# Six-axis robot arm on a linear track

## Who needs it
We equip job shops with rows of CNC machines. One arm, travelling on a track, should tend a row of three in place of three operators.

## Volume and cost
- 60 a year, for five years at least
- Build cost: €45,000
- Tooling: €90,000 in all, written off over those years

## Work
- Machines stand 1.8 m apart: at least 3.6 m of travel, end to end in 3.5 s
- Payload 25 kg with gripper; its centre lies up to 100 mm ahead of the tool flange and 100 mm off its axis
- Reach at least 1.6 m, from the arm's upright axis to the wrist centre
- Machines on one side, conveyor on the other: half a turn in 1.5 s, either way round
- Arm's foot 1.1 to 1.4 m above the floor, to suit the machine doors

## Site
- Floor space for the track: 7 × 1.2 m
- Floor uneven by up to 8 mm either way
- Built-up sections up to 3.5 m long pass the doors; single bars up to 4.5 m
- Total mass up to 2,100 kg
- The arm comes off with the shop's 300 kg crane
- Chips and coolant mist, 5 to 35 °C; switchgear to IP54

## Must fit
- Tool flange to ISO 9409-1-50-4-M6
- 380 V three-phase supply, 4.5 kW mean
- The arm's controller is bought separately and stands outside the fence
- Two-channel stop circuits link the track, that controller and the fence gate
- Every axis holds its place when power fails

---

**What the load does**

The hard case is 25 kg held out sideways. At 1.6 m reach, with the wrist tilted so that the load's centre lies 215 mm beyond the wrist centre, the shoulder carries it on a lever of about 1.74 m: 25 × 9.81 × 1.74 = 427 N m. My mass estimate for the arm adds 51 kg at 0.42 m, 31 at 0.9, 16 at 1.4 and 5 at 1.8, or 790 N m at full stretch. So the shoulder must hold about 1,220 N m, and the track must take that moment anywhere along its length.

**Raising the arm**

A floor-level track with a moving pedestal would also put the foot at 1.2 m. But a steel tube 400 across, 12 thick and 900 high weighs about 100 kg, and it would be accelerated in every cycle. I raise the track instead. The arm's foot comes to 1,265 mm.

The bed is two parallel beams, 100 × 180 × 8 tube in S355, on a leg frame of 80 × 80 × 4 tube. A solid slab 490 wide, 80 thick and 6 m long would weigh 1,850 kg by itself, against 2,100 allowed for everything. The doors split the structure: two bed modules of 3,000 and two frame modules of 2,865.

The rails lie 400 apart. A working moment of 2,450 N m, plus weight, puts about 6.3 kN on the worst runner block, which is rated for 49.5 kN. Deflection matters more. With feet 850 apart, a beam sags F·L³/48EI = 0.02 mm. With feet only at the module's ends, 2,550 apart, it would sag 0.6 mm, and the hand would drop nearly 3 mm. So each module gets eight jacks.

Welding pulls the beams out of true. Flat strips are therefore welded on with at least 3 mm of stock, and milled after stress relief. A rib 5 mm high is left between rack and master rail, and both lie against it. The long rails, 3,920, bridge the bed's splice. Slotted floor brackets give 10 mm of height either way.

**Moving it**

A ball screw loses at once. At 40 mm lead, 1.5 m/s needs 2,250 rpm, and a 40 mm screw 4.8 m long whirls near 210 rpm. I use a helical rack of module 3 with a 30-tooth pinion, 300 mm a turn. Through a 10:1 gearbox, 1.5 m/s is 3,000 rpm.

The motor's 11.1 N m gives about 2,200 N after losses. The moving mass is about 525 kg, so 3 m/s² needs 1,600 N plus the rotor's share. Travelling 3.6 m then takes 3.6/1.5 + 1.5/3 = 2.9 s. The drive plate slides in slots, and a screw pushes the pinion into mesh.

The cabinet rides on the carriage. Hung on the frame's side, it would bring the width to about 1.17 m of the 1.2 allowed, and the leads to the track's motor, encoder, brake and pump would all have to flex in the chain. The price is a box whose top is 1,955 above the floor, which the arm must clear when it swings that way. A filter fan moving 70 m³/h carries off 250 W at 11 K, so the cabinet reaches 46 °C on a 35 °C day.

**Six joints**

The waist and shoulder share one 2.7 kW motor type, and the last three joints share a 400 W one. That serves the price and the spares shelf.

- J1: the half turn either way decides the stop. A fixed block 40 long and a 30 mm pin at radius 149 would end the turn at 166°. I let the block slide 53 mm each way, and the stop comes at 187°. The motor stands beside the axis, driving a hollow reducer, so the harness rises through a 50 mm bore. The stretched, loaded arm has about 200 kg m²; the reducer's 2,450 N m peak turns it half round in about 1.2 s.
- J2: 12 N m × 121, less losses, is about 1,230 N m. The reducer is rated for 1,225, against 1,220 needed.
- J3: about 450 N m needed, 560 available.
- J4: the load's centre is at most √(190² + 100²) = 215 mm from the axis, so 53 N m; 74 available.
- J5: about 54 N m needed, 65 available.
- J6: 25 × 9.81 × 0.1 = 25 N m needed, 37 available.

The J5 and J6 motors could sit at the elbow and drive through nested shafts. That would take weight off the wrist, but adds shafts and bevel gears, and couples the two motions. I put both in the wrist, where they cost J2 about 50 N m. J5's motor lies across the fork's neck and drives a strain wave reducer by a toothed belt. J6's sits in line with the flange. A bearing opposite the J5 reducer steadies the housing.

**Castings, plate and covers**

At 60 a year, sand patterns suit the tooling budget better than dies do. The base is cast iron; the turret and upper arm are ductile iron, the upper arm with 8 mm walls round a core. The same arm in aluminium would be 2.4 times as flexible. From the elbow outward I switch to A356. The elbow casting, and forearm and fork together, weigh roughly 10 kg each; in iron they would load J2 with some 350 N m more, which it doesn't have. Casting asks for cores, blended corners and 3 mm of stock on machined faces.

Frame and bed parts are sawn or laser-cut, because tube and plate need no tooling. Track covers and the cabinet are cut and folded from 2 mm DC01. Gears are hobbed and case-hardened 16MnCr5; the tool flange is turned from 42CrMo4.

The shoulder hood is the one moulding, in 3 mm ABS. At 353 × 266 mm it would take most of a common powder printer's chamber, and five years' build is 300 hoods. It has 1° of draft on its walls and 3° on its hem. The smaller hoods are printed in PA12. Motors, reducers, rails, racks, chain, switchgear and belt are bought.

**Cables**

Track cables run in a chain 136 × 50. The arm's harness passes the shoulder and elbow in two outside loops, each with one end on the joint's axis. They twist instead of stretching: 130° either way over 745 mm at the shoulder, and 145° over 520 at the elbow. The latter is 279° a metre, so I specify robot cable for 360.

**Stopping**

Every axis has a spring brake on its motor. An end switch acts 300 mm before the buffers. The track brake gives 16 × 10/0.0478 = 3.35 kN, so it stops 525 kg from 1.5 m/s in 0.18 m, plus 0.06 m while it closes. Rotor inertia adds to that, so the margin is thin.

So the buffers must stop the carriage without the brake. It brings 525 × 1.5²/2 = 590 J, and the rotor about 150 J by estimate. If the drive still pushes with its 6,000 N over a 50 mm stroke, that adds 300 J, which makes 1,040 J. Two polyurethane buffers of 80 J would stop the carriage only from about 0.7 m/s, and half a tonne could break out of the track's end. I use two safety shock absorbers of 620 J at each end, flanged to the end plate's inner face. They push with up to 1.5 × 1,040/0.05 = 31 kN, half on each side, 104 mm inside the plate's screws. Below its notch, a plate 20 thick would see 350 N/mm², well past the yield of S235. At 30 thick it sees 155.

**Building and servicing**

The frame is levelled and anchored, then the bed modules are dowelled together on their jacks. Rails, racks, carriage, drive and cabinet follow, then end plates and covers. The arm is built aside, with the wrist as its own unit, and craned onto two dowels and four M16 screws. It leaves the same way. Hoods come off for the motors of J1 to J4, and grease nipples serve the cycloidal reducers.

**Check against the brief**

- Travel: met, 4.0 m in work against 3.6, 4.69 m between buffers. Time: met by calculation, 2.9 s of 3.5.
- Payload at 1.6 m: to be tested. By calculation J2 has less than 1% to spare, which rests on my mass estimate for the arm. I must weigh it before release; if it's heavier, J2 needs a larger reducer and motor. Reach: met, 1.83 m against 1.6. At full stretch J2 would need about 1,275 N m, above its rating, so the arm may pass there but not dwell.
- Half turn: met by calculation, 1.2 s of 1.5, either way round, if the arm is already raised over the cabinet. Lifting it on the way has yet to be timed.
- Foot height: met, 1,265 mm, between 1,100 and 1,400.
- Floor space: met, 6.35 × 0.99 m of 7 × 1.2, including the chain's loop in an overrun.
- Uneven floor: met, 10 mm either way against 8.
- Doors: met, modules 3.0 m of 3.5 and bars 3.92 m of 4.5.
- Total mass: met by estimate, about 1,890 kg of 2,100. Arm: about 250 kg of the crane's 300, to be weighed.
- Tool flange: met, four M6 on a 50 mm circle. 380 V supply: met on the track, as it lies within 10% of the gear's 400 V; the arm's controller must be ordered for it. Mean power of 4.5 kW: to be tested.
- IP54 and cabinet temperature: to be tested. Chips and mist on the track: to be tested too, as the sheet covers roof the rails but leave the rack open. It needs a cover or wipers, which aren't in the model yet.
- Controller outside the fence: its cables are to go in the chain's free width, but aren't drawn yet.
- Stop circuits: provided for track, controller and gate; to be tested as a system. Holding without power: every axis has a brake, to be tested under load.
- Build cost and tooling: not costed; both need quotes, against €45,000 and €90,000, before release. Shared motors, sawn and laser-cut steel, sand castings and printed hoods serve them.

Weak spots remain. A full-speed stop on the shock absorbers alone averages 22.5 m/s², so the arm, and J1's bearing above all, must be inspected after one. With the loaded arm upright, my mass estimate and a peak of 1.5 times that average put over 5,300 N m on that bearing, above the 4,900 it may take in an emergency, so the shock absorbers need a longer stroke before release. J1's bearing limits J2 to 2,350 N m in work. J5 runs its reducer at its 5,600 rpm limit. The chain carries up to 2.5 m of its upper run unsupported; its maker's load chart must allow that with every cable in it, and loop life needs a test. The reset button on the track lies within the arm's reach, so it mustn't restart the cell; that is done outside the gate. The brief sets no placing accuracy, but users will ask, so I'll measure it on the first unit.

design.py (build123d, millimetres) builds the pieces and their assembly, and ends with product, the parts list, where each made piece names the folder of its shop programs. Its other words: bodies: what moves as one, the first standing still; joins: how the copies of a body hold; joints: a tree, each at 0 in the pose drawn; stops: copies that meet at the end of a range; couples: gears, screws, belts and cables; followers: pushed along until they touch; cables: drawn only; order: each copy with the way it comes from, and how far; show: about six seconds of the product at work; stands: false if it is held, hung or bolted down; mounted: what a wall, door or bench holds; pushed: stays until it is moved on; yearly: how many are made in a year; spec: the ratings, loads, sizes and flows of such a product; drives: what moves each axis; tools: tool points with their payload; tolerances: datums, sizes and fits that matter, by piece. Part 1 of 5:

FILE: design.py
"""A six-axis arm on a raised seventh-axis track. x runs across the track and y along it; the arm points to -x."""
import functools
import math
from typing import NamedTuple

from build123d import *


PX, NX, PY, NY, UP, DOWN = (1, 0, 0), (-1, 0, 0), (0, 1, 0), (0, -1, 0), (0, 0, 1), (0, 0, -1)
BOTH = (-1, 1)
CUT, KEEP = Mode.SUBTRACT, Mode.INTERSECT


def seat(at, out=UP, toward=None):
    """A place whose z axis points out of a face."""
    return Location(Plane(at, x_dir=toward or (PY if abs(out[0]) > 0.99 else PX), z_dir=out))


def seats(out, points):
    return [seat(p, out) for p in points]


def ring(place, circle, count, start=0):
    return [place * Rot(0, 0, start + 360 * k / count) * Pos(circle / 2, 0) for k in range(count)]


def corners(place, across, along):
    return [place * Pos(i * across / 2, j * along / 2) for i in BOTH for j in BOTH]


def lift(z):
    return Pos(0, 0, z)


def polar(radius, degrees):
    return radius * math.cos(math.radians(degrees)), radius * math.sin(math.radians(degrees))


HERE, FLIP, ABOUT = Location(), Rot(180, 0, 0), Rot(0, 0, 180)


class Screws(NamedTuple):
    """A set of screws: where their heads bear, thread, length, the thickness that they clamp and how deep the heads are sunk."""
    seats: list
    m: int
    length: int
    grip: float
    sink: float = 0
    kind: str = "Cap screw"

    def at(self, *places):
        return self._replace(seats=[p * s for p in places for s in self.seats])

    @property
    def name(self):
        return f"{self.kind} M{self.m}x{self.length}" + ", thread lock" * (self.grip < self.m and self.m >= 5)


class Motor(NamedTuple):
    """An AC servo. Its flange face lies on z = 0 and its shaft points up."""
    frame: int
    flange: int
    circle: int
    m: int
    screw: int
    pilot: int
    shaft: int
    reach: int
    stator: int
    brake: int
    cap_d: int
    cap: int
    socket: int  # how far the encoder's socket reaches from the axis
    plug: int = 0

    @property
    def screws(self):
        return Screws(ring(lift(-self.flange) * FLIP, self.circle, 4, 45), self.m, self.screw, self.flange)


class Reducer(NamedTuple):
    """A two-stage cycloidal reducer. Its case seats on z = 0, with the pilot below and the carrier's face above."""
    outer: int
    flange: int
    pilot: int
    depth: int
    nose: int
    carrier: int
    face: int
    case_bolts: tuple  # circle, count, thread, length, sink
    carrier_bolts: tuple  # circle, count, thread, length, grip
    sleeve: int
    hollow: int
    tail: int

    @property
    def case_screws(self):
        circle, count, m, length, sink = self.case_bolts
        return Screws(ring(lift(self.flange - sink), circle, count, 180 / count), m, length, self.flange - sink, sink)

    @property
    def carrier_screws(self):
        circle, count, m, length, grip = self.carrier_bolts
        return Screws(ring(lift(self.face + grip), circle, count), m, length, grip)


class StrainWave(NamedTuple):
    """A closed strain wave reducer. Its output face, on a crossed roller bearing, lies on z = 0 and looks up."""
    outer: int
    flange: tuple  # from, to
    body: int
    back: float
    output: int
    bore: int  # through a hollow unit, or the pilot in a solid one's output
    shaft: int
    tail: float
    case_bolts: tuple  # circle, count, thread, length
    output_bolts: tuple  # circle, count, thread, length, grip, sink
    hollow: bool = False  # it is driven by a pulley, and screwed on from behind

    @property
    def case_screws(self):
        (circle, count, m, length), (low, high) = self.case_bolts, self.flange
        return Screws(ring(lift(low) * FLIP if self.hollow else lift(high), circle, count, 180 / count), m, length, high - low)

    @property
    def output_screws(self):
        circle, count, m, length, grip, sink = self.output_bolts
        return Screws(ring(lift(grip), circle, count, 180 / count), m, length, grip, sink)


# ---------------------------------------------------------------- standards
PITCH = {3: 0.5, 4: 0.7, 5: 0.8, 6: 1, 8: 1.25, 10: 1.5, 12: 1.75, 16: 2, 20: 2.5, 24: 3}
FINE_PITCH = {14: 1, 16: 1.5, 20: 1.5, 22: 1.5, 25: 1.5}  # air bulkhead unions, and glands, sockets and buttons to EN 60423 and IEC 60947
TAP_DRILL = {3: 2.5, 4: 3.3, 5: 4.2, 6: 5, 8: 6.8, 10: 8.5, 12: 10.2, 16: 14, 20: 17.5, 24: 21}
CLEARANCE = {3: 3.4, 4: 4.5, 5: 5.5, 6: 6.6, 8: 9, 10: 11, 12: 13.5, 16: 17.5}
COUNTERBORE = {3: 6.5, 4: 8, 5: 10, 6: 11, 8: 15, 10: 18, 12: 20, 16: 34}
CAP_HEAD = {3: (5.5, 2.5), 4: (7, 3), 5: (8.5, 4), 6: (10, 5), 8: (13, 6), 10: (16, 8), 12: (18, 10), 16: (24, 14)}  # ISO 4762: head, key
BUTTON_HEAD = {4: (7.6, 2.2, 2.5), 5: (9.5, 2.75, 3), 6: (10.5, 3.3, 4), 10: (17.5, 5.5, 6)}  # ISO 7380: head, height, key
HEX_HEAD = {10: (16, 6.4), 12: (18, 7.5), 16: (24, 10)}  # ISO 4017: flats, height
NUT = {6: (10, 5.2), 10: (16, 8.4), 12: (18, 10.8), 20: (30, 18), 24: (36, 21.5)}  # ISO 4032: flats, height
WIDE_WASHER = {5: (5.3, 15, 1.2), 6: (6.4, 18, 1.6), 10: (10.5, 30, 2.5), 12: (13, 37, 3)}  # ISO 7093: hole, outside, thickness
END_WASHER = {**WIDE_WASHER, 5: (5.5, 18, 2)}  # on a shaft's end; M5 is to ISO 7094, and reaches past the chamfer of a 14 bore
CLINCH_NUT = (5.4, 0.9, 7.9, 2)  # M4: shank, its length, body, its height
KEY = {14: (5, 5, 3), 19: (6, 6, 3.5), 24: (8, 7, 4), 32: (10, 8, 5)}  # DIN 6885 by shaft: width, height, depth in the shaft
KEY_ROOM, REAM_END = 0.3, 0.55
PLAY, TIGHT, SNUG, LEAD, STOCK = 0.04, 0.05, 0.016, 0.5, 3  # off a pilot, onto a press seat, at a bearing ring, lead-in chamfer, stock on castings
EDGE_BREAK = 0.3  # chamfer on the cut edges that a hand meets
DOWEL_ROOM, DOWEL_POSITION = 0.04, 0.04  # onto the hole that slips over a dowel, and the zone that each dowel hole lies in

# ---------------------------------------------------------------- leg frame
TUBE, TUBE_WALL, TUBE_R = 80, 4, 8
POST_X, CORNER_Y, MIDDLE_Y = 345, (50, 2835), (1075, 1925)
FRAME_LOW, FRAME_TOP = 120, 840
LEVELS = (FRAME_LOW + TUBE / 2, FRAME_TOP - TUBE / 2)
RAIL_SPAN, RAIL_MID = CORNER_Y[1] - CORNER_Y[0] - TUBE, sum(CORNER_Y) / 2
TIE_SPAN = 2 * POST_X - TUBE
SOLE, SOLE_T, POST_CAP_T = 90, 12, 3
FOOT_M, FOOT_D, FOOT_TOP = 20, 70, 150
SPACER, SPLICE_X, SLEEVE_D, SLEEVE_WALL = (500, 2 * CORNER_Y[0] - TUBE, 60), 200, 22, 3.5  # between the two frame modules
ANCHOR_PAD = (15, 80, 110)
ANCHOR_Y, ANCHOR_PAD_Z = (280, *MIDDLE_Y, CORNER_Y[1]), 180
BRACKET_W, BRACKET_H, BRACKET_FOOT, BRACKET_T, BRACKET_R, ANCHOR_HOLE = 100, 215, 95, 8, 10, (62, 18)
LEVELLING = 10  # how far the brackets' slots let the frame stand higher or lower
PAD, PAD_X = (160, 200, 20), 305
PAD_TOP = FRAME_TOP + PAD[2]

# ---------------------------------------------------------------- bed
MODULE = 3000
BEAM_W, BEAM_H, BEAM_WALL, BEAM_R, BEAM_X, BED_LOW = 100, 180, 8, 16, 195, 900
BEAM_IN, BEAM_OUT, BEAM_TOP = BEAM_X - BEAM_W / 2, BEAM_X + BEAM_W / 2, BED_LOW + BEAM_H
JACK_X, JACK_Y, JACK_M, JACK_DISC, JACK_H = 290, (225, *MIDDLE_Y, 2775), 24, (70, 8), 108
CLAMP_W, CLAMP_T, CLAMP_SLOT = 150, 15, 46
CLAMP_HEEL = (12, 0.5)  # width and height
FOOT_PLATE, FOOT_PLATE_Z = (80, 180, 20), 905
GUSSET, GUSSET_T = [(0, 0), (80, 0), (80, 20), (12, 78), (0, 78)], 10
BED_TIE, BED_TIE_TOP = (120, 60, 6), 968
LUG, LUG_T = [(0, 16), (55, 16), (55, 172), (4, 172), (4, 115), (0, 115)], 20
LUG_BOLT_X, LUG_BOLT_Z = 272, (947, 1038)
LUG_DOWEL_Z = 973
LUG_RIB, LUG_RIB_Z = [(0, 0), (52, 0), (52, 10), (10, 70), (0, 70)], 993
SEAT_T, RACK_SEAT, GUIDE_SEAT = 12, (140, 230), (170, 230)  # milled strips: under rack and master rail, and under the second rail
DATUM_RIB_H = 5  # rack and master rail lie against its two sides
LONG_SEAT, SHORT_SEAT = 2000, 1000  # a module is milled in two positions, a strip in each
SEAT_Y = {LONG_SEAT: LONG_SEAT / 2, SHORT_SEAT: MODULE - SHORT_SEAT / 2}
SEAT_TOP = BEAM_TOP + SEAT_T
GUIDE_X, GUIDE_W, GUIDE_H, GUIDE_WAIST, GUIDE_PITCH = 200, 34, 29, 25, 80  # size 35 profile rail
LONG_GUIDE, SHORT_GUIDE = 3920, 2000  # the long rails bridge the bed's splice, and the two sides' joints are staggered
BLOCK, BLOCK_GAP, BLOCK_STEEL, BLOCK_HOLES, BLOCK_Y = (70, 112, 55), 7.5, 80, 50, (-235, 600)
RACK_L, RACK_SIDE, RACK_M, RACK_PITCH, RACK_LINE, RACK_COUNT, RACK_FIRST = 1000, 29, 3, 10, 135, 5, -1875
RACK_SCREW_X, RACK_SCREW_PITCH, RACK_DOWEL_Y = 151, 125, 250
HELIX = math.acos(math.pi * RACK_M / RACK_PITCH)
PINION_TEETH, FELT_TEETH, PINION_W = 30, 17, 28
PINION_R, FELT_R = (n * RACK_PITCH / math.tau for n in (PINION_TEETH, FELT_TEETH))
END_W, END_H, END_T, END_NOTCH = 600, 290, 30, (266, 70)
BUFFER_X, BUFFER_Z, BUFFER_D, BUFFER_L = 168, 1148, 33, 75  # shock absorbers, whose tips stand this far inside the end plates
BUFFER_STROKE, BUFFER_BACK, BUFFER_FLANGE = 50, 115, (44, 12)  # the body's end, from the plate's inner face; the flange's side and thickness
COVER_T, COVER_R, COVER_LOW, COVER_TOP, COVER_IN, COVER_GAP = 2, 3, 1020, 1184, 168, 6
SHORT_COVER, LONG_COVER, COVER_SCREW_Z, COVER_SCREW_END = 900, 1200, 1040, 70
COVER_BLOCK, COVER_BLOCK_X, COVER_BLOCK_SCREW_Z = (45, 20, 30), 216, 1162
TROUGH_W, TROUGH_H, TROUGH_Y = 190, 70, (150, 2990)
CHAIN_W, CHAIN_H, CHAIN_PITCH, CHAIN_BEND_Y, CHAIN_CHEEK, CHAIN_BAR = 136, 50, 67, 2580, 12, 6
SWITCH, SWITCH_TOP = (30, 40, 68), 1081
SWITCH_BOX, SWITCH_BOX_WALL, SWITCH_BOX_AT = (120, 220, 90), 5, (150, 1010)  # outside the far end plate
KNOBS, KNOB_THREAD = {"Stop button": 68, "Reset button": 14, "Isolator": -45}, 22  # heights from the box's middle
CONTACTS = {"Button": (30, 38, 47), "Isolator": (58, 58, 50)}  # width, height and depth behind the front plate's face

# ---------------------------------------------------------------- carriage and cabinet
ARM_Y = 1200
CARRIAGE_W, CARRIAGE_Y, CARRIAGE_T = 476, (-300, 820), 30
BLOCK_SEAT, STRIKER = 4, (400, 20, 50)  # milled into the welded carriage; a bar across each end meets the buffers
CARRIAGE_Z = SEAT_TOP + BLOCK[2] - BLOCK_SEAT
DECK_Z = CARRIAGE_Z + CARRIAGE_T
TRAVEL = tuple(s * (MODULE - BUFFER_L - STRIKER[1]) - ARM_Y - y for s, y in zip(BOTH, CARRIAGE_Y))
OVERRUN = 300  # from an end switch to the buffers: from 1.5 m/s the brake alone needs 280
RISER, RISER_WALL, RISER_H = 250, 12, 62
ARM_SEAT, ARM_SEAT_T, ARM_SEAT_R, ARM_SEAT_STOCK = 375, 30, 20, 5
DRIVE_Y, FELT_Y = 410, 310
DRIVE_PLATE, DRIVE_PLATE_T, DRIVE_WINDOW = ((-160, -12), (240, 506)), 15, ((-142, -22), (276, 466))
GEARBOX, GEARBOX_PILOT, GEARBOX_SHAFT, GEARBOX_STEPS, TRACK_RATIO = 112, 80, 32, (36, 88, 133), 10
MESH_BLOCK, MESH_AT = (25, 80, 25), (15.5, 400)
PUMP, PUMP_AT = (80, 130, 195), (90, 270)
CAM, CAM_AT = (20, 450, 60), (126, 360)  # covers an end switch all through the overrun
SWITCH_Y = tuple(ARM_Y + CAM_AT[1] + end + s * (CAM[1] / 2 - OVERRUN - MODULE / 2) for s, end in zip(BOTH, TRAVEL))  # from the middle of a module
SHELF, SHELF_Y, SHELF_Z = (510, 285, 30), 802, 1325
SHELF_POST, SHELF_POST_WALL, SHELF_POST_AT = 50, 5, (100, 745)
CHAIN_END_Y, CABLE_HOLE, CABLE_HOLE_Y = 790, 70, -85
CABLE_ENTRIES = {"supply": (14, -20, 0), "signal": (14, -5, 0), "motor": (12, 10, 13), "encoder": (8, 24, 2), "pump": (5, 16, -18), "brake": (5, 0, -18)}  # diameter, x, y
CABINET, CABINET_T, CABINET_LIP = (500, 273, 600), 2, 25
PANEL, PANEL_BAR, PANEL_BAR_X = (430, 520, 4), (30, 12, 500), 195
GEAR = {  # switchgear on the panel: width, height, depth, and place from the panel's middle
    "Servo drive": ((110, 220, 190), (-115, 100)), "PLC": ((150, 90, 85), (100, 180)), "Power supply": ((40, 110, 115), (-5, 40)),
    "Safety relay": ((45, 100, 115), (60, 40)), "Contactor": ((45, 80, 95), (135, 40)), "Breaker": ((54, 85, 75), (135, -100)),
    "Line filter": ((60, 90, 70), (50, -100)), "Terminal strip": ((220, 36, 45), (40, -215))}
BRAKE_BOARD, BRAKE_BOARD_AT, BOARD_T, BOARD_EDGE, BOARD_HOLE, STANDOFF = (80, 60), (-115, -100), 1.6, 4, 3.2, 10
BRAKE_TERMINALS = [(x, -22) for x in (-24, 0, 24)]  # supply, release, brake
VENT, VENT_HOLE, FAN_DEPTH, FAN_Z, OUTLET_AT = 204, 177, 85, 130, (100, 465)  # filter fan low in the side, outlet high in the lid: 250 W leave at 11 K
GASKET, GASKET_GAP = 3, 2
EARTH_M, EARTH_FLANGE, EARTH_LUG = 6, 2, (26.5, 0, 4.8)  # stud, its flange, and where the wire leaves its ring terminal

# ---------------------------------------------------------------- arm
J2_OUT, J2_UP, UPPER_ARM, J4_UP, FOREARM, FLANGE_OUT = 75, 425, 840, 215, 890, 90
MAIN_MOTOR = Motor(130, 12, 145, 8, 25, 110, 24, 44, 150, 40, 90, 42, 75)
TRACK_MOTOR = MAIN_MOTOR._replace(stator=125, brake=32, cap_d=70, cap=40, socket=66, plug=40)
J3_MOTOR = Motor(100, 10, 115, 6, 20, 80, 19, 42, 115, 35, 70, 30, 50)
WRIST_MOTOR = Motor(60, 7, 70, 4, 14, 50, 14, 29, 66, 22, 46, 18, 30)  # J4 to J6
J1_REDUCER = Reducer(266, 44, 200, 12, 220, 176, 72, (242, 14, 10, 50, 11), (140, 9, 12, 40, 22), 92, 64, 37)
J2_REDUCER = Reducer(221, 20, 184, 36, 184, 160, 40, (203, 16, 10, 40, 0), (126, 12, 12, 40, 22), 42, 0, 46)
J3_REDUCER = Reducer(183, 18, 152, 32, 152, 130, 37, (168, 16, 8, 35, 0), (102, 12, 10, 35, 19), 34, 0, 40)
J4_REDUCER = Reducer(147, 12, 112, 24, 112, 92, 27, (130, 8, 6, 25, 0), (68, 6, 8, 25, 14), 48, 28, 29)
J5_REDUCER = StrainWave(115, (-21, -12), 90, -48.5, 76, 29, 42, -54.5, (102, 12, 4, 16), (57, 12, 4, 12, 7, 4), True)  # size 25
J6_REDUCER = StrainWave(107, (-21, -12), 85, -43, 63, 20, 28, -49, (96, 8, 5, 20), (44, 8, 4, 16, 7, 5))  # size 25
J1_GEARS, J4_GEARS = (2, 26, 91, 20), (1.5, 26, 70, 14)  # module, pinion, wheel, width
RATIOS = {"J1": 36.75, "J2": 121, "J3": 102, "J4": 27, "J5": 80, "J6": 50}  # of the reducers
BACKLASH, GEAR_RECESS, MOTOR_COLLAR = 0.08, 3, 6
GREASE_BOSS = 16
O_RING, O_RING_GROOVE = 2, (2.8, 1.6)  # cord, and the groove's width and depth

BASE_SIDE, BASE_PLATE_T, BASE_BOLTS, BASE_TOP, BASE_WALL = 343, 22, 290, 154, 12
BLEND = 3
BASE_DOWELS, BASE_DOWEL_HOLE = [(-152, 0), (40, 155)], 12.1
BASE_BODY = [(BASE_PLATE_T, 268, 268, 45), (118, 260, 260, 45), (BASE_TOP, 244, 244, 60)]  # height, length, width, corner
BASE_SHIELD, BASE_SHIELD_W, BASE_PANEL = [(-104, 10), (-68, 142), (48, 142), (132, 10)], 280, ((-42, 42), (36, 116))
BASE_NECK, BASE_REAR = 190, 178
BASE_WAY = (BASE_NECK - 46, (BASE_PLATE_T, 122))  # width, floor and roof of the cable way to the connector box
BASE_BROW, BASE_TOP_PANEL = ((-150, -110), (-70, 70), (122, 148)), [(-60, 121), (46, 121), (34, 137), (-55, 137)]
BASE_RIBS = [([(48, 116), (60, 116), (116, 20), (104, 20)], BASE_SHIELD_W + 8), ([(110, 104), (110, 114), (172, 100), (172, 90)], BASE_NECK + 10)]  # outline and width
# J1's stop: a pin in the turret pushes a block along a slot in the base's neck to its end, 2 degrees past either end of the range. In a crash the pin bends, and is renewed
STOP_PIN, STOP_PIN_X, STOP_PIN_Z, STOP_PIN_SEAT = 30, -149, (159, 238), 45  # its tip and its boss's face
STOP_BLOCK, STOP_ROD_AT, STOP_SLIDE, STOP_ABUTMENT = ((136, 174), 40, (133, 178)), (146, 143), 53, (132, 176)
BOX_SIDE, BOX_W, BOX_WALL = [(0, 8), (44, 8), (62, 28), (62, 208), (48, 208), (0, 160)], 212, 5  # from the base's rear face
PLUG_AT, BATTERY_AT, BATTERY_BOARD_AT = (-35, 135), (-42, 62), (18, 72)  # y, z
POWER_AT, POWER_FLANGE, POWER_HOLE = (31, 110, 91), (113, 43), (80, 35)  # size 16 B rectangular connector on the box's far side
AIR_INLETS, AIR_THREAD = [(24, 150), (56, 150)], (14, 10)  # y, z; thread and its length
BATTERY, BATTERY_BOARD, BATTERY_PLUGS = (62, 44, 34), (45, 60), 19

TURRET_LOW, TURRET_TOP, TURRET_D, GEAR_ROOM = 222, 298, 266, (194, 278)
J1_MOTOR_ANGLE, J1_MOTOR_Z = -45, 300
J2_SEAT_Y, J2_MOTOR_Y, J2_BARREL, TURRET_WEB = 101, 41, 226, 12
TURRET_CHEEK = [(-186, 430), (-184, 345), (-166, 272), (-118, 228), (40, 228), (84, 300), (36, 440)]
TURRET_CHIN = [(-176, 310), (-164, 268), (-122, 226), (-80, 226), (-80, 296), (-130, 310)]
TURRET_RIBS = (-150, -125, -100, 20, 50)
PINION_ROOM = (64, 47)  # diameter and depth
HARNESS_HOLE, HARNESS_SLEEVE, HARNESS_CLAMP = 32, 28, (68, 42, 11)
SPOUT_AT, SPOUT_LEAN, SPOUT_BEND, SPOUT_FLANGE, SPOUT_D = (104, 402), 30, 36, 14, 44  # leads the harness out of the turret's web: x and z, and its lean from plumb
CLIP_BORE, CLIP_W, CLIP_T, CLIP_TAB = 30, 15, 2, 28  # guides the shoulder loop
CLIP_AT = (53, 138, 212, -17)  # angle round J1, radius, height and slope
HOOD = [(-188, 425), (-179, 478), (-140, 527), (-60, 563), (31, 574), (105, 562), (152, 525), (165, 480), (160, 425)]
HOOD_HEM = [(-220, 311), (-160, 311), (-92, 370), (99, 370), (132, 422), (220, 422)]  # at the rim
HOOD_DOME, HOOD_WALL = (-10, 175, 400), 3  # upright axis and radius of its crowned side
HOOD_SKIRT, HOOD_ROUND, HOOD_SEAM_X = (122, 5.5), 5, (-250, 140)  # length and lean of the side below the crown; outside radius where that side meets the arch
DRAFT, SHUT_OFF = math.tan(math.radians(1)), math.tan(math.radians(3))  # of the moulded shoulder hood's walls, and of its hem, where the mould's halves meet
HOOD_LUG, HOOD_LUG_D, HOOD_LUG_AT = 14, 22, (0.08, 0.42, 0.76)  # lugs on the turret, and how far along the hood's arch they stand
SEAM = (3, 1)  # width and depth of the hoods' seam lines

ARM_FACE, ARM_BACK, ARM_WALL = 136, 226, 8
ARM_EDGE = [(0, -122), (-61, -106), (-106, -61), (-122, 0), (-108, 58), (-78, 118), (-50, 185), (-22, 291), (-8, 410), (-9, 528), (-21, 638), (-46, 728),
            (-82, 785), (-100, 840), (-87, 890), (-50, 927), (0, 940), (52, 926), (92, 876), (128, 757), (155, 638), (172, 528), (177, 410), (173, 291),
            (160, 181), (143, 80), (124, -10), (100, -70), (58, -108)]
ARM_CROWN = [(ARM_FACE, 0), (165, 1), (192, 6), (212, 18), (ARM_BACK, 40)]  # y, and how far the edge has drawn in
ARM_ROOM = [(ARM_FACE + ARM_WALL, 8), (168, 9), (190, 14), (207, 25), (ARM_BACK - ARM_WALL, 43)]
ARM_CAPS, ARM_RIM, ARM_CAP_H = {"Shoulder cap": (0, 196, 158), "Elbow cap": (UPPER_ARM, 164, 128)}, 228, 10  # height, outside, opening
ARM_CAP_FLOOR = 1  # a cap's inner face, over its seat
HUB_RIM, HUB_TAPER = 7, 44  # a hub's rim round its reducer's carrier; the length over which the shoulder hub runs out into the walls
CORE_HOLES, CORE_PLUG = [(66, 260), (81, 443), (66, 626)], 56
ARM_PADS, ARM_PAD = [(134, 337, 5), (134, 547, -7)], (38, 88, 8)  # x, z, lean
ARM_STOP, ARM_STOP_SIZE = (28, 163), (50, 25)
ARM_STOP_STUD = (12, 15)  # thread and length
J2_RANGE, J2_OVERRUN = (-100, 160), 1
J2_LUG, J2_LUG_Y = (32, 50), 131  # the buffer on the upper arm meets a lug on the turret just past either end of J2's range
J3_STOP_R, J3_STOP_ARC, J3_STOP_Y, J3_PIN_ANGLE, J3_PIN_SEAT = (100, 122), (251, 305), 112, 153, 32  # a pin in the elbow meets this crescent 3 degrees past either end of J3's range

J3_SEAT_Y, J3_MOTOR_Y, ELBOW_SIDE = 104, 52, -62
ELBOW_EDGE = [(98, 0), (69, 69), (0, 98), (-70, 107), (-130, 117), (-178, 127), (-208, 160), (-243, 172), (-260, 135), (-232, 72), (-160, -12), (-75, -74), (0, -98), (69, -69)]
ELBOW_CROWN = [(ELBOW_SIDE, 11), (-35, 3), (10, 0), (60, -1), (J3_SEAT_Y - STOCK, 1)]
ELBOW_ROOM = [(-108, -32), (-156, 2), (-226, 91), (-226, 128), (-196, 126), (-180, 114), (-100, 98)]
ELBOW_PAD, ELBOW_PAD_AT = 88, (12, -4, 106)
ELBOW_WINDOW, MOTOR_WELL = (-168, 80, 50), (144, 172)
ENTRY_AT, ENTRY_BEND, ENTRY_TURN = (-238, 130), 60, 130  # the harness enters the elbow's far side where the upper arm never comes: x and z, and the radius and heading of its way
J4_SEAT_X, J4_MOTOR_X, J4_WALL_X, J4_HOOD_X, J4_END_X = -283, -228, -240, -180, -114
J4_HOOD = [(J4_SEAT_X - STOCK, 77, 77), (-262, 81, 98), (-236, 83, 121), (-208, 84, 130), (J4_HOOD_X + STOCK, 84, 131)]  # x, radius, height of the bulge
J4_COVER = [(J4_HOOD_X, 84, 131), (-155, 83, 131), (-132, 79, 127), (-120, 73, 120), (J4_END_X, 64, 110)]
J3_COVER = [(86, 0), (64, 59), (5, 78), (-60, 70), (-112, 38), (-134, 15), (-108, -22), (-58, -66), (0, -82), (63, -59)]
J3_COVER_CROWN = [(ELBOW_SIDE, 1), (-95, 0.98), (-125, 0.9), (-146, 0.72), (-156, 0.45)]  # y, and size of the outline
J3_COVER_PEAK, J3_COVER_FACET, J3_COVER_SEAM = 45, Plane((0, -100, 76), z_dir=(0, -8, 7)), (18, 40, 28)  # the seam's x, z and lean
J3_COVER_NOTCH, J4_COVER_NOTCH = (35, -45), (22, (153, -153, 27, -27))  # wells that run out in the skin are opened sideways: from this height, and these ways
SIDE_COVER = [(-256, 164), (-224, 214), (-176, 232), (-132, 216), (-102, 160), (-100, 92), (-140, 50), (-172, 44), (-198, 66)]
SIDE_COVER_TOP, SIDE_COVER_Y = [(-226, 168), (-212, 196), (-180, 212), (-152, 202), (-122, 156), (-116, 108), (-150, 100), (-180, 100), (-204, 108)], -128
TOOL_SOCKET_AT, AIR_FITTINGS = (-262, 72, 108), [(-242, 78, 70), (-242, 46, 70)]

ROOT_X, ROOT_D, ROOT_PILOT, ROOT_BORE, FOREARM_FLAT = 497, 150, 106, 96, 71  # from the wrist centre
FOREARM_WAIST, FOREARM_WALL, FOREARM_FLANGE = (322, 137), 6, 18
FOREARM_PAD = [(348, 2), (375, 12), (420, 20), (ROOT_X - 2, 27)]  # x and half height of the pointed flat on each side
FORK_END, FORK_FLANGE = 180, (182, 126, 24)  # where the wrist meets the forearm, and its width, height and corner there
FOREARM_FLARE = [(250, 182, 129, 24), (275, 170, 130, 40), (300, 146, 132, 58), (324, 133, 133, 65)]  # x, width, height, corner
FORK_NECK = [(20, 176, 136, 34), (62, 178, 126, 28), (105, 178, 123, 25), (146, 178, 122, 24)]
FORK_RIB, FORK_PANEL = (116, 132), ((78, 104), (-32, 32), 87.5)  # x; x, z and how far its floor lies from the fork's middle
FORK_D, FORK_SIDE = 149, FORK_FLANGE[0] / 2
FORK_GAP, FORK_THROAT, FORK_WALL, FORK_ROOM, FORK_FLOOR, BELT_SIDE = 58, 100, 6, 128, 68, 82
FORK_HOLLOW, MOTOR_WINDOW = ((-82, 72), (-55, 55), 166), 66  # y, z and rear end of the neck's core; the J5 motor's way in
FORK_FEED, CHEEK_CORE = (-70, 62), 90  # the neck's corners are solid outside this y, and feed the cheeks; height of the near cheek's core
HOUSING_SIDE, HOUSING_BOSS, HOUSING_WAY = FORK_GAP - 2, 84, 66
HOUSING = [(56, -91), (89, -80), (98, 12), (108, 30)]  # diameter, and distance toward the flange
HOUSING_ROOM, HOUSING_DUCT = [(54, -86), (79, -77)], ((24, 78), (-46, -30), (-7, 7))  # the duct takes the J6 cable past its motor
TILT_BEARING, TRUNNION_PILOT, TRUNNION_FLANGE, TRUNNION_BORE = (55, 72, 9), 74, (96, 4), 45  # bore, outside and width of the bearing
ADAPTER_T, ADAPTER_PILOT = 12, 62
BELT_PITCH, BELT_TEETH, BELT_W, BELT_BACK, BELT_LAND, BELT_TOOTH, PULLEY_TEETH = 5, 90, 9, 1.17, 0.57, 3, 34  # HTD 5M
BELT_CENTRES, PULLEY_R = (BELT_TEETH - PULLEY_TEETH) * BELT_PITCH / 2, PULLEY_TEETH * BELT_PITCH / math.tau
PULLEY_FACE, PULLEY_FLANGE = (21.5, 32.5), 58  # from the fork's far face
MOTOR_PLATE, BELT_TAKE_UP, BELT_COVER = (62, 96, 8), 2, (110, 40)  # the cover's width over the motor, and its height
J1_SEAL, J4_SEAL = (60, 80, 8), (25, 40, 7)
J1_TIGHT, J4_TIGHT = 0.096, 0.07  # press fits of the cable tubes, h6 in H7
TOOL_FLANGE, TOOL_CIRCLE, TOOL_PILOT, TOOL_FLANGE_T = 63, 50, 31.5, 12  # ISO 9409-1-50-4-M6

# ---------------------------------------------------------------- datums
HALVES = (ABOUT, Location())  # the near and the far module, or the left and the right side
BEAMS = [Pos(0, s * MODULE / 2) * side for s in BOTH for side in HALVES]
JACKS = [Pos(0, s * y) * side for s in BOTH for side in HALVES for y in JACK_Y]
ANCHORS = [Pos(0, s * y) * side * Pos(POST_X + TUBE / 2 + ANCHOR_PAD[0], 0) for s in BOTH for side in HALVES for y in ANCHOR_Y]
ENDS = [half * Pos(0, MODULE, BED_LOW) for half in HALVES]
BUFFERS = seats(PY, [(i * BUFFER_X, 0, BUFFER_Z - BED_LOW) for i in BOTH])  # on an end plate's inner face
GUIDES = {length: [side * Pos(GUIDE_X, y, SEAT_TOP) for side in HALVES] for length, y in ((LONG_GUIDE, -SHORT_GUIDE / 2), (SHORT_GUIDE, LONG_GUIDE / 2))}
RACKS = [Pos(-RACK_LINE, RACK_FIRST + k * RACK_L, SEAT_TOP) for k in range(RACK_COUNT)]
RACK_DOWELS = [Pos(RACK_LINE - RACK_SCREW_X, s * RACK_DOWEL_Y) for s in BOTH]
SWITCHES = [Pos(BEAM_IN, y, SWITCH_TOP) for y in (SWITCH_Y[0] - MODULE / 2, SWITCH_Y[1] + MODULE / 2, SWITCH_Y[0] + MODULE / 2)]  # near end, far end, home
DECK = Pos(0, ARM_Y, DECK_Z)  # the carriage's top, under J1
BLOCKS = [Pos(i * GUIDE_X, y, BLOCK_SEAT - CARRIAGE_T) for i in BOTH for y in BLOCK_Y]
DRIVE, FELT = Pos(PINION_R - RACK_LINE, DRIVE_Y, DRIVE_PLATE_T), Pos(FELT_R - RACK_LINE, FELT_Y)
GEARBOX_TOP = seat((0, 0, GEARBOX_STEPS[2]), DOWN, NX)
CHAIN_AT = lift(BED_TIE_TOP + COVER_T)
PINION_DROP = DECK_Z - SEAT_TOP - 1
SHELF_TOP = Pos(0, ARM_Y + SHELF_Y, SHELF_Z + SHELF[2])
PANEL_FACE = seat((0, CABINET_T + PANEL_BAR[1] + PANEL[2] - CABINET[1] / 2, CABINET[2] / 2), PY, NX)
DOOR_FACE = seat((0, CABINET[1] / 2 + GASKET_GAP + CABINET_T, 0), PY, NX)
FAN_FACE = seat((CABINET[0] / 2, 0, FAN_Z), PX)
STATION = seat((SWITCH_BOX_AT[0], MODULE + END_T, SWITCH_BOX_AT[1]), PY, NX)  # the switch box's back
STATION_FRONT = lift(SWITCH_BOX[2] + CABINET_T)
GLANDS = [seat((30, -SWITCH_BOX[1] / 2, 30), NY), *[Pos(36, y) * FLIP for y in (-10, 34)]]  # works supply in; supply and signals out, through the end plate's notch
STOP_SOCKETS = seats(NY, [(x, -SWITCH_BOX[1] / 2, 30) for x in (-6, -36)])  # fence, and the arm's controller
EARTH_STUDS = {"Cabinet floor": SHELF_TOP * Pos(-170, -20, CABINET_T) * Rot(0, 0, -60), "Cabinet lid": SHELF_TOP * DOOR_FACE * Pos(170, 130, -CABINET_T) * FLIP * Rot(0, 0, 90),
               "Bed tie": Pos(-120, -JACK_Y[0] - 40, BED_TIE_TOP) * Rot(0, 0, 90)}
ARM = DECK * lift(RISER_H + ARM_SEAT_T)
RISER_VENTS = corners(HERE, 160, 160)  # sunk screws in them hold the arm seat on the mill
TO_SHOULDER = Pos(-J2_OUT, 0, J2_UP)
SHOULDER = ARM * TO_SHOULDER
ELBOW = SHOULDER * lift(UPPER_ARM)
WRIST = ELBOW * Pos(-FOREARM, 0, J4_UP)
BOX = ARM * Pos(BASE_REAR, 0)
BOX_BACK = BOX_SIDE[2][0]
PLUG, POWER = seat((BOX_BACK, *PLUG_AT), PX), seat(POWER_AT, PY, UP)
STOP_BOSS, STOP_ROD = seat((STOP_PIN_X, 0, STOP_PIN_Z[1]), DOWN), seat((STOP_ROD_AT[0], 0, STOP_ROD_AT[1]), PY)
PLUNGER = seat((STOP_BLOCK[0][1], 0, STOP_ROD_AT[1]), PX)
J3_PIN = Rot(0, -J3_PIN_ANGLE, 0) * seat((sum(J3_STOP_R) / 2, J3_SEAT_Y, 0), PY)
AIR_SEATS = seats(PX, [(BOX_BACK, *at) for at in AIR_INLETS])
BATTERY_SEAT, BATTERY_BOARD_SEAT = (seat((BOX_BACK - 18, *at), NX) for at in (BATTERY_AT, BATTERY_BOARD_AT))
J1_CENTRES, J4_CENTRES = (m * (a + b) / 2 for m, a, b, _ in (J1_GEARS, J4_GEARS))
J1_UNIT = Rot(0, 0, J1_MOTOR_ANGLE) * seat((0, 0, TURRET_LOW), DOWN)
J1_DRIVE = Rot(0, 0, J1_MOTOR_ANGLE) * seat((J1_CENTRES, 0, J1_MOTOR_Z), DOWN, NX)
J2_UNIT, J2_DRIVE = seat((0, J2_SEAT_Y, 0), PY, DOWN), seat((0, J2_MOTOR_Y, 0), PY, DOWN)
J3_UNIT, J3_DRIVE = seat((0, J3_SEAT_Y, 0), PY, NX), seat((0, J3_MOTOR_Y, 0), PY, NX)
J4_UNIT, J4_DRIVE = seat((J4_SEAT_X, 0, J4_UP), NX, UP), seat((J4_MOTOR_X, 0, J4_UP + J4_CENTRES), NX, DOWN)
ROOT = seat((FOREARM + J4_SEAT_X, 0, 0), NX, UP)  # the J4 reducer's seat, from the wrist centre
ROOT_L = FOREARM + J4_SEAT_X - ROOT_X
FAR_CHEEK, NEAR_CHEEK = (seat((0, 0, 0), way) for way in (PY, NY))
SPINDLE = seat((0, 0, 0), NX, NY)
J5_UNIT, J6_UNIT = seat((0, HOUSING_SIDE - 2, 0), NY), SPINDLE * lift(FLANGE_OUT - TOOL_FLANGE_T)
BELT_FACE, TRUNNION, ADAPTER = FAR_CHEEK * lift(BELT_SIDE), NEAR_CHEEK * lift(FORK_FLOOR), lift(J6_REDUCER.back - ADAPTER_T)
J5_DRIVE, J6_DRIVE = BELT_FACE * Pos(BELT_CENTRES, 0), J6_UNIT * ADAPTER
FLANGE_DOWEL = Pos(0, -J6_REDUCER.output_bolts[0] / 2)
ARM_CAP_SEATS = {name: seat((0, ARM_RIM, z), PY) for name, (z, _, _) in ARM_CAPS.items()}
J1_JACKING = seats(DOWN, [(*polar(123, a), TURRET_LOW) for a in (-96, 7)])  # hold the casting on the mill, and let a drift push a reducer off its pilot
J2_JACKING = [TO_SHOULDER * J2_UNIT * Pos(*polar(102, a)) for a in (67.5, 157.5, 202.5, 292.5)]
WEB_HOLES = seats(PY, [(104, J2_MOTOR_Y + TURRET_WEB, 545), (148, J2_MOTOR_Y + TURRET_WEB, 430), (-166, J2_SEAT_Y - 4, 328)])  # hold it on the mill too
J4_JACKING = ring(J4_UNIT, J4_REDUCER.case_bolts[0], 4, 45)
SPOUT_MOUTH = Pos(SPOUT_AT[0], J2_MOTOR_Y, SPOUT_AT[1]) * Rot(0, -SPOUT_LEAN, 0)
HARNESS_HOLES = {"turret": SPOUT_MOUTH * seat((0, SPOUT_BEND, -SPOUT_BEND - SPOUT_FLANGE), DOWN), "upper arm": ARM_CAP_SEATS["Shoulder cap"] * lift(ARM_CAP_FLOOR) * FLIP,
                 "elbow": seat((ENTRY_AT[0], ELBOW_CROWN[-1][0], ENTRY_AT[1]), PY, UP)}
ENTRY_MOUTH = HARNESS_HOLES["elbow"] * Rot(0, 0, ENTRY_TURN)
LOOP_CLIP = Rot(0, 0, CLIP_AT[0]) * seat((CLIP_AT[1], 0, CLIP_AT[2]), PX) * Rot(0, 0, CLIP_AT[3])
GREASE_PORTS = {  # the inlets of a casting's two reducers, then their outlets
    "turret": [seat((121, 0, 271), PX), seat((-J2_OUT - J2_BARREL / 2 - 3, 64, J2_UP), NX), seat((-50, -70, TURRET_TOP + 2)), seat((-J2_OUT, 64, J2_UP + J2_BARREL / 2 + 3))],
    "elbow": [seat((0, 71, -102), DOWN), seat((-248, -86, J4_UP), NY), seat((0, 71, 102)), seat((-248, 86, J4_UP), PY)]}

# ---------------------------------------------------------------- screws, each set in the coordinates of what it holds
SPLICE_GRIP = 2 * (TUBE + WIDE_WASHER[12][2]) + SPACER[1]
SPLICE_BOLTS = Screws(seats(NY, [(i * SPLICE_X, -SPLICE_GRIP / 2, 0) for i in BOTH]), 12, 200, SPLICE_GRIP, kind="Hex bolt")
BRACKET_BOLTS = Screws(seats(PX, [(BRACKET_T + WIDE_WASHER[12][2], 0, z) for z in (145, 187)]), 12, 25, BRACKET_T + WIDE_WASHER[12][2], kind="Hex bolt")
CLAMP_SCREWS = Screws(seats(UP, [(45, s * 55, CLAMP_T) for s in BOTH]), 10, 30, CLAMP_T, kind="Button screw")
LUG_BOLTS = Screws(seats(PY, [(i * LUG_BOLT_X, LUG_T, z - BED_LOW) for i in BOTH for z in LUG_BOLT_Z]), 12, 55, 2 * LUG_T)
END_BOLTS = LUG_BOLTS.at(Pos(0, END_T - LUG_T))._replace(length=65, grip=END_T + LUG_T)
BUFFER_SCREWS = Screws(corners(lift(-BUFFER_FLANGE[1]) * FLIP, 32, 32), 6, 25, BUFFER_FLANGE[1])
COVER_BLOCK_SCREWS = Screws(seats(PY, [(i * 15, END_T, COVER_BLOCK_SCREW_Z - COVER_TOP + COVER_T) for i in BOTH]), 6, 40, END_T)
COVER_BLOCKS = [Pos(i * COVER_BLOCK_X, 0, COVER_TOP - COVER_T - BED_LOW) for i in BOTH]
COVER_SCREWS = {n: Screws(seats(PX, [(COVER_T, k * (n / 2 - COVER_SCREW_END), COVER_SCREW_Z - COVER_LOW) for k in (-1, 0, 1)]), 6, 10, COVER_T, kind="Button screw") for n in (SHORT_COVER, LONG_COVER)}
COVERS = {SHORT_COVER: [Pos(BEAM_OUT, s * (MODULE - SHORT_COVER) / 2, COVER_LOW) for s in BOTH], LONG_COVER: [Pos(BEAM_OUT, 0, COVER_LOW)]}
GUIDE_SCREWS = {n: Screws(seats(UP, [(0, (k + 0.5) * GUIDE_PITCH - n / 2, 17) for k in range(n // GUIDE_PITCH)]), 8, 25, 17, GUIDE_H - 17) for n in GUIDES}
RACK_SCREWS = Screws(seats(UP, [(RACK_LINE - RACK_SCREW_X, (k + 0.5) * RACK_SCREW_PITCH - RACK_L / 2, 20) for k in range(RACK_L // RACK_SCREW_PITCH)]), 8, 30, 20, RACK_SIDE - 20)
TROUGH_SCREWS = Screws(seats(UP, [(i * 80, 0, COVER_T) for i in BOTH]), 6, 10, COVER_T, kind="Button screw")
CHAIN_FOOT_SCREWS = Screws(seats(UP, [(i * 40, 0, COVER_T + CHAIN_BAR) for i in BOTH]), 6, 16, COVER_T + CHAIN_BAR)
CHAIN_HEAD_SCREWS = Screws(seats(UP, [(i * 40, CHAIN_END_Y - SHELF_Y, -10) for i in BOTH]), 8, 30, SHELF[2] - 10, 10)
SWITCH_SCREWS = Screws(seats(NX, [(-SWITCH[0], s * 12, -50) for s in BOTH]), 5, 40, SWITCH[0])
BLOCK_SCREWS = Screws(corners(lift(15), BLOCK_HOLES, BLOCK_HOLES), 8, 25, 15, CARRIAGE_T - BLOCK_SEAT - 15)
CAM_SCREWS = Screws(seats(UP, [(0, s * 150, 20) for s in BOTH]), 8, 30, 20, CARRIAGE_T - 20)
DRIVE_PLATE_SCREWS = Screws(seats(UP, [(x, y, DRIVE_PLATE_T) for x in (-143, -25) for y in (257, 489)]), 10, 35, DRIVE_PLATE_T)
GEARBOX_SCREWS = Screws(ring(lift(-6) * FLIP, 120, 4, 45), 8, 20, 6, DRIVE_PLATE_T - 6)
MESH_BLOCK_SCREWS = Screws(seats(UP, [(0, s * 26, MESH_BLOCK[2]) for s in BOTH]), 10, 40, MESH_BLOCK[2])
MESH_SCREW = Screws([seat((DRIVE_PLATE[0][1] - MESH_AT[0] + 55, 0, 10), PX)], 10, 55, 15, kind="Hex bolt")
PUMP_SCREWS = Screws(seats(UP, [(0, s * 55, 6) for s in BOTH]), 6, 16, 6)
SHELF_SCREWS = Screws(seats(UP, [(i * SHELF_POST_AT[0], SHELF_POST_AT[1] - SHELF_Y, -18) for i in BOTH]), 12, 180, SHELF_Z + SHELF[2] - 18 - DECK_Z, 18)
CABINET_SCREWS = Screws(corners(Pos(0, 10, CABINET_T), 400, 170), 8, 20, CABINET_T)
PANEL_SCREWS = Screws(corners(Location(), 2 * PANEL_BAR_X, 460), 6, 12, PANEL[2], kind="Button screw")
DOOR_SCREWS = Screws([Pos(i * (CABINET[0] / 2 - 14), z) for i in BOTH for z in (40, 300, 560)], 4, 12, CABINET_T + GASKET_GAP, kind="Button screw")
VENT_SCREWS = Screws(corners(lift(6), VENT - 14, VENT - 14), 4, 12, 6, kind="Button screw")
SWITCH_BOX_SCREWS = Screws(corners(Pos(-20, 0, SWITCH_BOX_WALL), 36, 160), 6, 16, SWITCH_BOX_WALL)
FRONT_SCREWS = Screws(corners(HERE, SWITCH_BOX[0] - 14, SWITCH_BOX[1] - 14), 4, 12, CABINET_T, kind="Button screw")
ISOLATOR_SCREWS = Screws(corners(lift(6), 48, 48), 4, 16, 6 + CABINET_T)
BASE_SCREWS = Screws(corners(lift(BASE_PLATE_T - 2), BASE_BOLTS, BASE_BOLTS), 16, 45, BASE_PLATE_T - 2, 2)
BOX_SCREWS = Screws(seats(PX, [(BOX_BACK - 7, s * 83, z) for s in BOTH for z in (42, 140)]), 6, 70, BOX_BACK - 7, 7)
PLUG_SCREWS = Screws(corners(lift(4), 44, 44), 4, 12, 4)
POWER_SCREWS = Screws(corners(lift(4), 103, 32), 4, 12, 4)
STOP_SCREW = Screws([STOP_ROD * lift(BASE_NECK / 2)], 10, 180, BASE_NECK / 2 + STOP_SLIDE + STOP_BLOCK[1] / 2)
PLUNGER_TIP = STOP_ROD_AT[0] + STOP_SCREW.m / 2 - STOP_BLOCK[0][1]
HARNESS_SCREWS = Screws([Pos(s * 26, 0, HARNESS_CLAMP[2]) for s in BOTH], 5, 20, HARNESS_CLAMP[2])
CLIP_SCREW = Screws([Pos(0, CLIP_TAB, CLIP_T)], 6, 12, CLIP_T, kind="Button screw")
J1_GEAR_SCREWS = Screws(ring(lift(13), 78, 6), 6, 20, 13 - GEAR_RECESS)
J4_GEAR_SCREWS = Screws(ring(lift(9), 38, 6), 4, 12, 9 - GEAR_RECESS)
ARM_CAP_SCREWS = {name: Screws(ring(lift(4), d - 18, 6), 5, 12, 4, kind="Button screw") for name, (_, d, _) in ARM_CAPS.items()}
J3_COVER_SCREWS = Screws(seats(NY, [(x, ELBOW_SIDE - 8, z) for x, z in ((-92, 30), (55, 55), (55, -55))]), 4, 16, 8, 85)
J4_COVER_SCREWS = Screws(seats(PX, [(J4_HOOD_X + 8, s * y, J4_UP + z) for s in BOTH for y, z in ((60, 76), (68, -34))]), 4, 16, 8, 70)
SIDE_COVER_SCREWS = Screws(seats(NY, [(x, ELBOW_SIDE - 8, z) for x, z in ((-122, 88), (-212, 116))]), 4, 16, 8, 70)
ROOT_SCREWS = Screws(ring(lift(32) * FLIP, 122, 8, 22.5), 6, 90, ROOT_L - 32, 8)
FORK_SCREWS = Screws(seats(NX, [(FORK_THROAT + 6, i * 38, j * 50) for i in BOTH for j in BOTH]), 8, 90, FORK_END - FORK_THROAT - 6, 6)
FORK_DOWELS = [(s * 62, 44) for s in BOTH]  # y, z
TRUNNION_SCREWS = Screws(ring(lift(TRUNNION_FLANGE[1]), 85, 6, 30), 4, 12, TRUNNION_FLANGE[1])
ADAPTER_SCREWS = Screws(ring(FLIP, 74, 4), 4, 20, ADAPTER_T)
PULLEY_SCREWS = Screws(ring(lift(J5_REDUCER.tail - 3.5) * FLIP, 35.5, 6), 3, 8, 3.5)
MOTOR_PLATE_SCREWS = Screws(corners(lift(MOTOR_PLATE[2] + WIDE_WASHER[5][2]), 30, 80), 5, 20, MOTOR_PLATE[2] + WIDE_WASHER[5][2])
BELT_COVER_SCREWS = Screws([Pos(*at, 8) for at in (polar(66, 100), polar(66, 180), polar(66, 260), (94, 47), (94, -47))], 4, 16, 8, BELT_COVER[1])
CHEEK_SCREWS = Screws(ring(lift(4), 137, 8, 22.5), 4, 12, 4, kind="Button screw")


def lug_screws(size):
    """Two screws through the lugs above and below a bought module."""
    return Screws([Pos(0, s * (size[1] / 2 + 7), 3) for s in BOTH], 4, 8, 3, kind="Button screw")


def board_screws(size):
    return Screws(corners(lift(BOARD_T), size[0] - 2 * BOARD_EDGE, size[1] - 2 * BOARD_EDGE), 3, 6, BOARD_T)


def end_screw(m):
    """The screw and wide washer that hold a gear on a shaft's end; the gear's face lies on z = 0."""
    return Screws([lift(END_WASHER[m][2])], m, {5: 12, 6: 16, 10: 25, 12: 35}[m], END_WASHER[m][2] + LEAD)


PINION_SCREW = end_screw(12).at(lift(-DRIVE_PLATE_T - PINION_DROP) * FLIP)


# ---------------------------------------------------------------- features
class Cut(NamedTuple):
    """A machined feature of the piece that is being built; its programs are written from these."""
    kind: str
    seats: list
    d: float
    depth: float
    more: dict


CUTS = []


def across(axis, level):
    """The sketch plane square to an axis; it keeps the other two coordinates in their order."""
    return {"x": Plane.YZ.offset(level), "y": Plane.XZ.offset(-level), "z": Plane.XY.offset(level)}[axis]


def span(length, middle=0):
    return middle - length / 2, middle + length / 2


def oblong(us, vs):
    return [(us[0], vs[0]), (us[1], vs[0]), (us[1], vs[1]), (us[0], vs[1])]


def outline(plane, points, radius=0, smooth=False):
    with BuildSketch(plane) as sketch:
        with BuildLine():
            Spline(*points, periodic=True) if smooth else Polyline(*points, close=True)
        make_face()
        if radius:
            fillet(sketch.vertices(), radius)
    return sketch.sketch


def prism(axis, points, levels, radius=0, mode=Mode.ADD):
    extrude(outline(across(axis, levels[0]), points, radius), levels[1] - levels[0], dir={"x": PX, "y": PY, "z": UP}[axis], mode=mode)


def block(xs, ys, zs, radius=0, mode=Mode.ADD):
    prism("z", oblong(xs, ys), zs, radius, mode)


def pad(place, width, length, zs, radius=0, mode=Mode.ADD):
    plane = Plane(place * lift(zs[0]))
    extrude(outline(plane, oblong(span(width), span(length)), radius), zs[1] - zs[0], dir=plane.z_dir, mode=mode)


def spun(places, profile, mode=Mode.ADD):
    """A profile of (diameter, z), revolved about each place's z axis."""
    points = [(d / 2, z) for d, z in profile]
    with BuildPart() as body:
        revolve(outline(Plane.XZ, [p for k, p in enumerate(points) if p != points[k - 1]]), Axis.Z)
    add([p * body.part for p in (places if isinstance(places, list) else [places])], mode=mode)


def rod(places, d, zs, mode=Mode.ADD):
    spun(places, [(0, zs[0]), (d, zs[0]), (d, zs[1]), (0, zs[1])], mode)


def hexagon(flats, zs, mode=Mode.ADD):
    prism("z", [polar(flats / math.sqrt(3), 60 * k) for k in range(6)], zs, mode=mode)


def box_tube(axis, width, height, wall, radius, levels):
    prism(axis, oblong(span(width), span(height)), levels, radius)
    prism(axis, oblong(span(width - 2 * wall), span(height - 2 * wall)), levels, radius - wall, CUT)

def inset(points, by):
    """The outline drawn in all round."""
    sense = math.copysign(1, sum(a[0] * b[1] - a[1] * b[0] for a, b in zip(points, points[1:] + points[:1])))
    out = []
    for a, p, b in zip(points[-1:] + points, points, points[1:] + points[:1]):
        u, v = (Vector(*p) - Vector(*a)).normalized(), (Vector(*b) - Vector(*p)).normalized()
        step = (u + v) * (sense * by / (1 + u.dot(v)))
        out.append((p[0] - step.Y, p[1] + step.X))
    return out


def flowing(axis, rows, mode=Mode.ADD):
    """A smooth body through rows of (level, outline)."""
    loft([outline(across(axis, level), points, smooth=True) for level, points in rows], mode=mode)


def tapered(axis, rows, wall=0, ruled=False, mode=Mode.ADD):
    """A body through rounded oblongs, given as (level, width, height, corner radius)."""
    loft([outline(across(axis, level), oblong(span(w - 2 * wall), span(h - 2 * wall)), r - wall) for level, w, h, r in rows], ruled=ruled, mode=mode)


def egg(radius, top, wall=0):
    """The J4 housing's section: round below the axis, and drawn up over the motor."""
    return [(y, J4_UP + z * ((top - wall) / (radius - wall) if z > 0 else 1)) for y, z in (polar(radius - wall, 22.5 * k - 80) for k in range(16))]


def folded(axis, line, thickness, radius, levels):
    """Sheet bent along the corners of a line, which is its outer face."""
    inner = inset(line, thickness)
    for k, n in ((0, 1), (-1, -2)):
        run = (Vector(*line[n]) - Vector(*line[k])).normalized()
        end = Vector(*inner[n]) - run * (Vector(*inner[n]) - Vector(*line[k])).dot(run)
        inner[k] = (end.X, end.Y)
    with BuildSketch(across(axis, levels[0])) as section:
        with BuildLine():
            FilletPolyline(*line, radius=radius + thickness)
            FilletPolyline(*inner, radius=radius)
            Line(line[0], inner[0])
            Line(line[-1], inner[-1])
        make_face()
    extrude(section.sketch, levels[1] - levels[0], dir={"x": PX, "y": PY, "z": UP}[axis])
    CUTS.append(Cut("fold", [], 2 * radius, thickness, {"axis": axis, "line": line, "levels": levels}))


def broken_rim(part, *sides):
    """Breaks the cut edges round a plate's faces that look these ways."""
    rims = [part.faces().sort_by(Axis((0, 0, 0), side))[-1].outer_wire() for side in sides]
    chamfer([edge for rim in rims for edge in rim.edges()], EDGE_BREAK)
    CUTS.extend(Cut("break", [], 0, EDGE_BREAK, {"side": side, "rim": rim}) for side, rim in zip(sides, rims))


def broken_sheet(part, *sides):
    """The same round a folded sheet, whose legs look these ways."""
    cut_edges = part.faces().filter_by(GeomType.PLANE).sort_by(SortBy.AREA)[:4].edges().filter_by(lambda edge: edge.length > COVER_R)
    for side in sides:
        leg = part.faces().sort_by(Axis((0, 0, 0), side))[-1]
        CUTS.append(Cut("break", [], 0, EDGE_BREAK, {"side": side, "rim": Wire([edge for edge in leg.edges() if edge in cut_edges])}))
    chamfer(cut_edges, EDGE_BREAK)


def stepped(start, *steps):
    """A turned line of (diameter, z) from steps of (diameter, z at which it ends)."""
    line = []
    for d, z in steps:
        line += [(d, start), (d, z)]
        start = z
    return line


def broken(line, sense):
    """The line with a lead-in chamfer on each square outside corner; sense is 1 for a shaft and -1 for a bore."""
    far = [(line[0][0] - 9 * sense, line[0][1]), *line, (line[-1][0] - 9 * sense, line[-1][1])]
    out = []
    for (d0, z0), (d, z), (d1, z1) in zip(far, far[1:], far[2:]):
        if z0 == z and d1 == d and (d - d0) * sense > 3 * LEAD:
            out += [(d - 2 * LEAD * sense, z), (d, z + LEAD)]
        elif d0 == d and z1 == z and (d - d1) * sense > 3 * LEAD:
            out += [(d, z - LEAD), (d - 2 * LEAD * sense, z)]
        else:
            out.append((d, z))
    return out


def turned(outside, *bores):
    """A turned body about z, less its bores; each line rises in z."""
    outside, ends = broken(outside, 1), (outside[0][1], outside[-1][1])
    spun(Location(), [(0, ends[0]), *outside, (0, ends[1])])
    lines = [broken([(0, b[0][1])] * (b[0][1] > ends[0]) + b + [(0, b[-1][1])] * (b[-1][1] < ends[1]), -1) for b in bores]
    for line in lines:
        spun(Location(), [(0, line[0][1]), *line, (0, line[-1][1])], CUT)
    CUTS.append(Cut("turn", [], max(d for d, _ in outside), ends[1] - ends[0], {"outside": outside, "bores": lines}))


def drill(places, d, depth, above=0):
    """Holes through a wall; above is how far the face may stand over the seat."""
    rod(places, d, (-depth, above), CUT)
    CUTS.append(Cut("drill", places, d, depth, {"through": True, "above": above}))


def tap(places, m, depth, through=False, fine=False):
    pitch = (FINE_PITCH if fine else PITCH)[m]
    core, deep = m - pitch if fine else TAP_DRILL[m], depth + 3 * pitch
    spun(places, [(0, 0.5), (m, 0.5), (m, -depth), *([(0, -depth)] if through else [(core, -depth), (core, -deep), (0, -deep - 0.3 * core)])], CUT)
    CUTS.append(Cut("tap", places, m, depth, {"through": through, "pitch": pitch, "core": core}))


def ream(places, d, depth, through=False):
    core = round(d - 0.2, 1)
    spun(places, [(0, 0.5), (d, 0.5), (d, -depth), *([(0, -depth)] if through else [(core, -depth), (core, -depth - REAM_END), (0, -depth - REAM_END - 0.3 * core)])], CUT)
    CUTS.append(Cut("ream", places, d, depth, {"through": through, "core": core}))


def bore(places, d, depth, cored=0, fit=False):
    """A flat-bottomed round seat, or a skimmed face. cored is the hole that is there already; a fit gets a lead-in."""
    places = places if isinstance(places, list) else [places]
    spun(places, [(0, 0), *([(d + 2 * LEAD, 0), (d, -LEAD)] if fit else [(d, 0)]), (d, -depth), (0, -depth)], CUT)
    CUTS.append(Cut("bore", places, d, depth, {"cored": cored, "fit": fit}))


def fine_bore(place, d, depth):
    """Finishes a roughed bore with the boring head."""
    rod(place, d, (-depth, 0), CUT)
    CUTS.append(Cut("fine", [place], d, depth, {}))


def skim(place, d, cored=0):
    """Takes the casting's stock off a round face."""
    bore(place * lift(STOCK), d, STOCK, cored)


def back_skim(place, d, way):
    """The same from behind, with a disc cutter that passes through the bore way."""
    rod(place, d, (0, STOCK), CUT)
    CUTS.append(Cut("back", [place * FLIP], d, STOCK, {"way": way}))


def pocket(place, width, length, depth, radius):
    pad(place, width, length, (-depth, 0), radius, CUT)
    CUTS.append(Cut("pocket", [place], 2 * radius, depth, {"size": (width, length)}))


def window(place, width, length, depth, radius):
    """A slot or an opening that is cut with the flat."""
    pad(place, width, length, (-depth, 0), radius, CUT)
    CUTS.append(Cut("window", [place], 2 * radius, depth, {"size": (width, length)}))


def key_top(d):
    return d / 2 + KEY[d][1] - KEY[d][2]


def keyway(d, zs):
    block((0, key_top(d) + KEY_ROOM), span(KEY[d][0]), zs, mode=CUT)
    CUTS.append(Cut("keyway", [], KEY[d][0], key_top(d) + KEY_ROOM, {"span": zs}))


def fitted_key(d, zs):
    """The key that comes in a bought shaft."""
    block((0, key_top(d)), span(KEY[d][0] - 0.02), zs)


def clear(screws, depth=None, d=None):
    if screws.sink:
        bore([s * lift(screws.sink) for s in screws.seats], COUNTERBORE[screws.m], screws.sink, CLEARANCE[screws.m])
    drill(screws.seats, d or CLEARANCE[screws.m], depth or screws.grip, screws.sink)


def mouths(screws):
    return [s * lift(-screws.grip) for s in screws.seats]
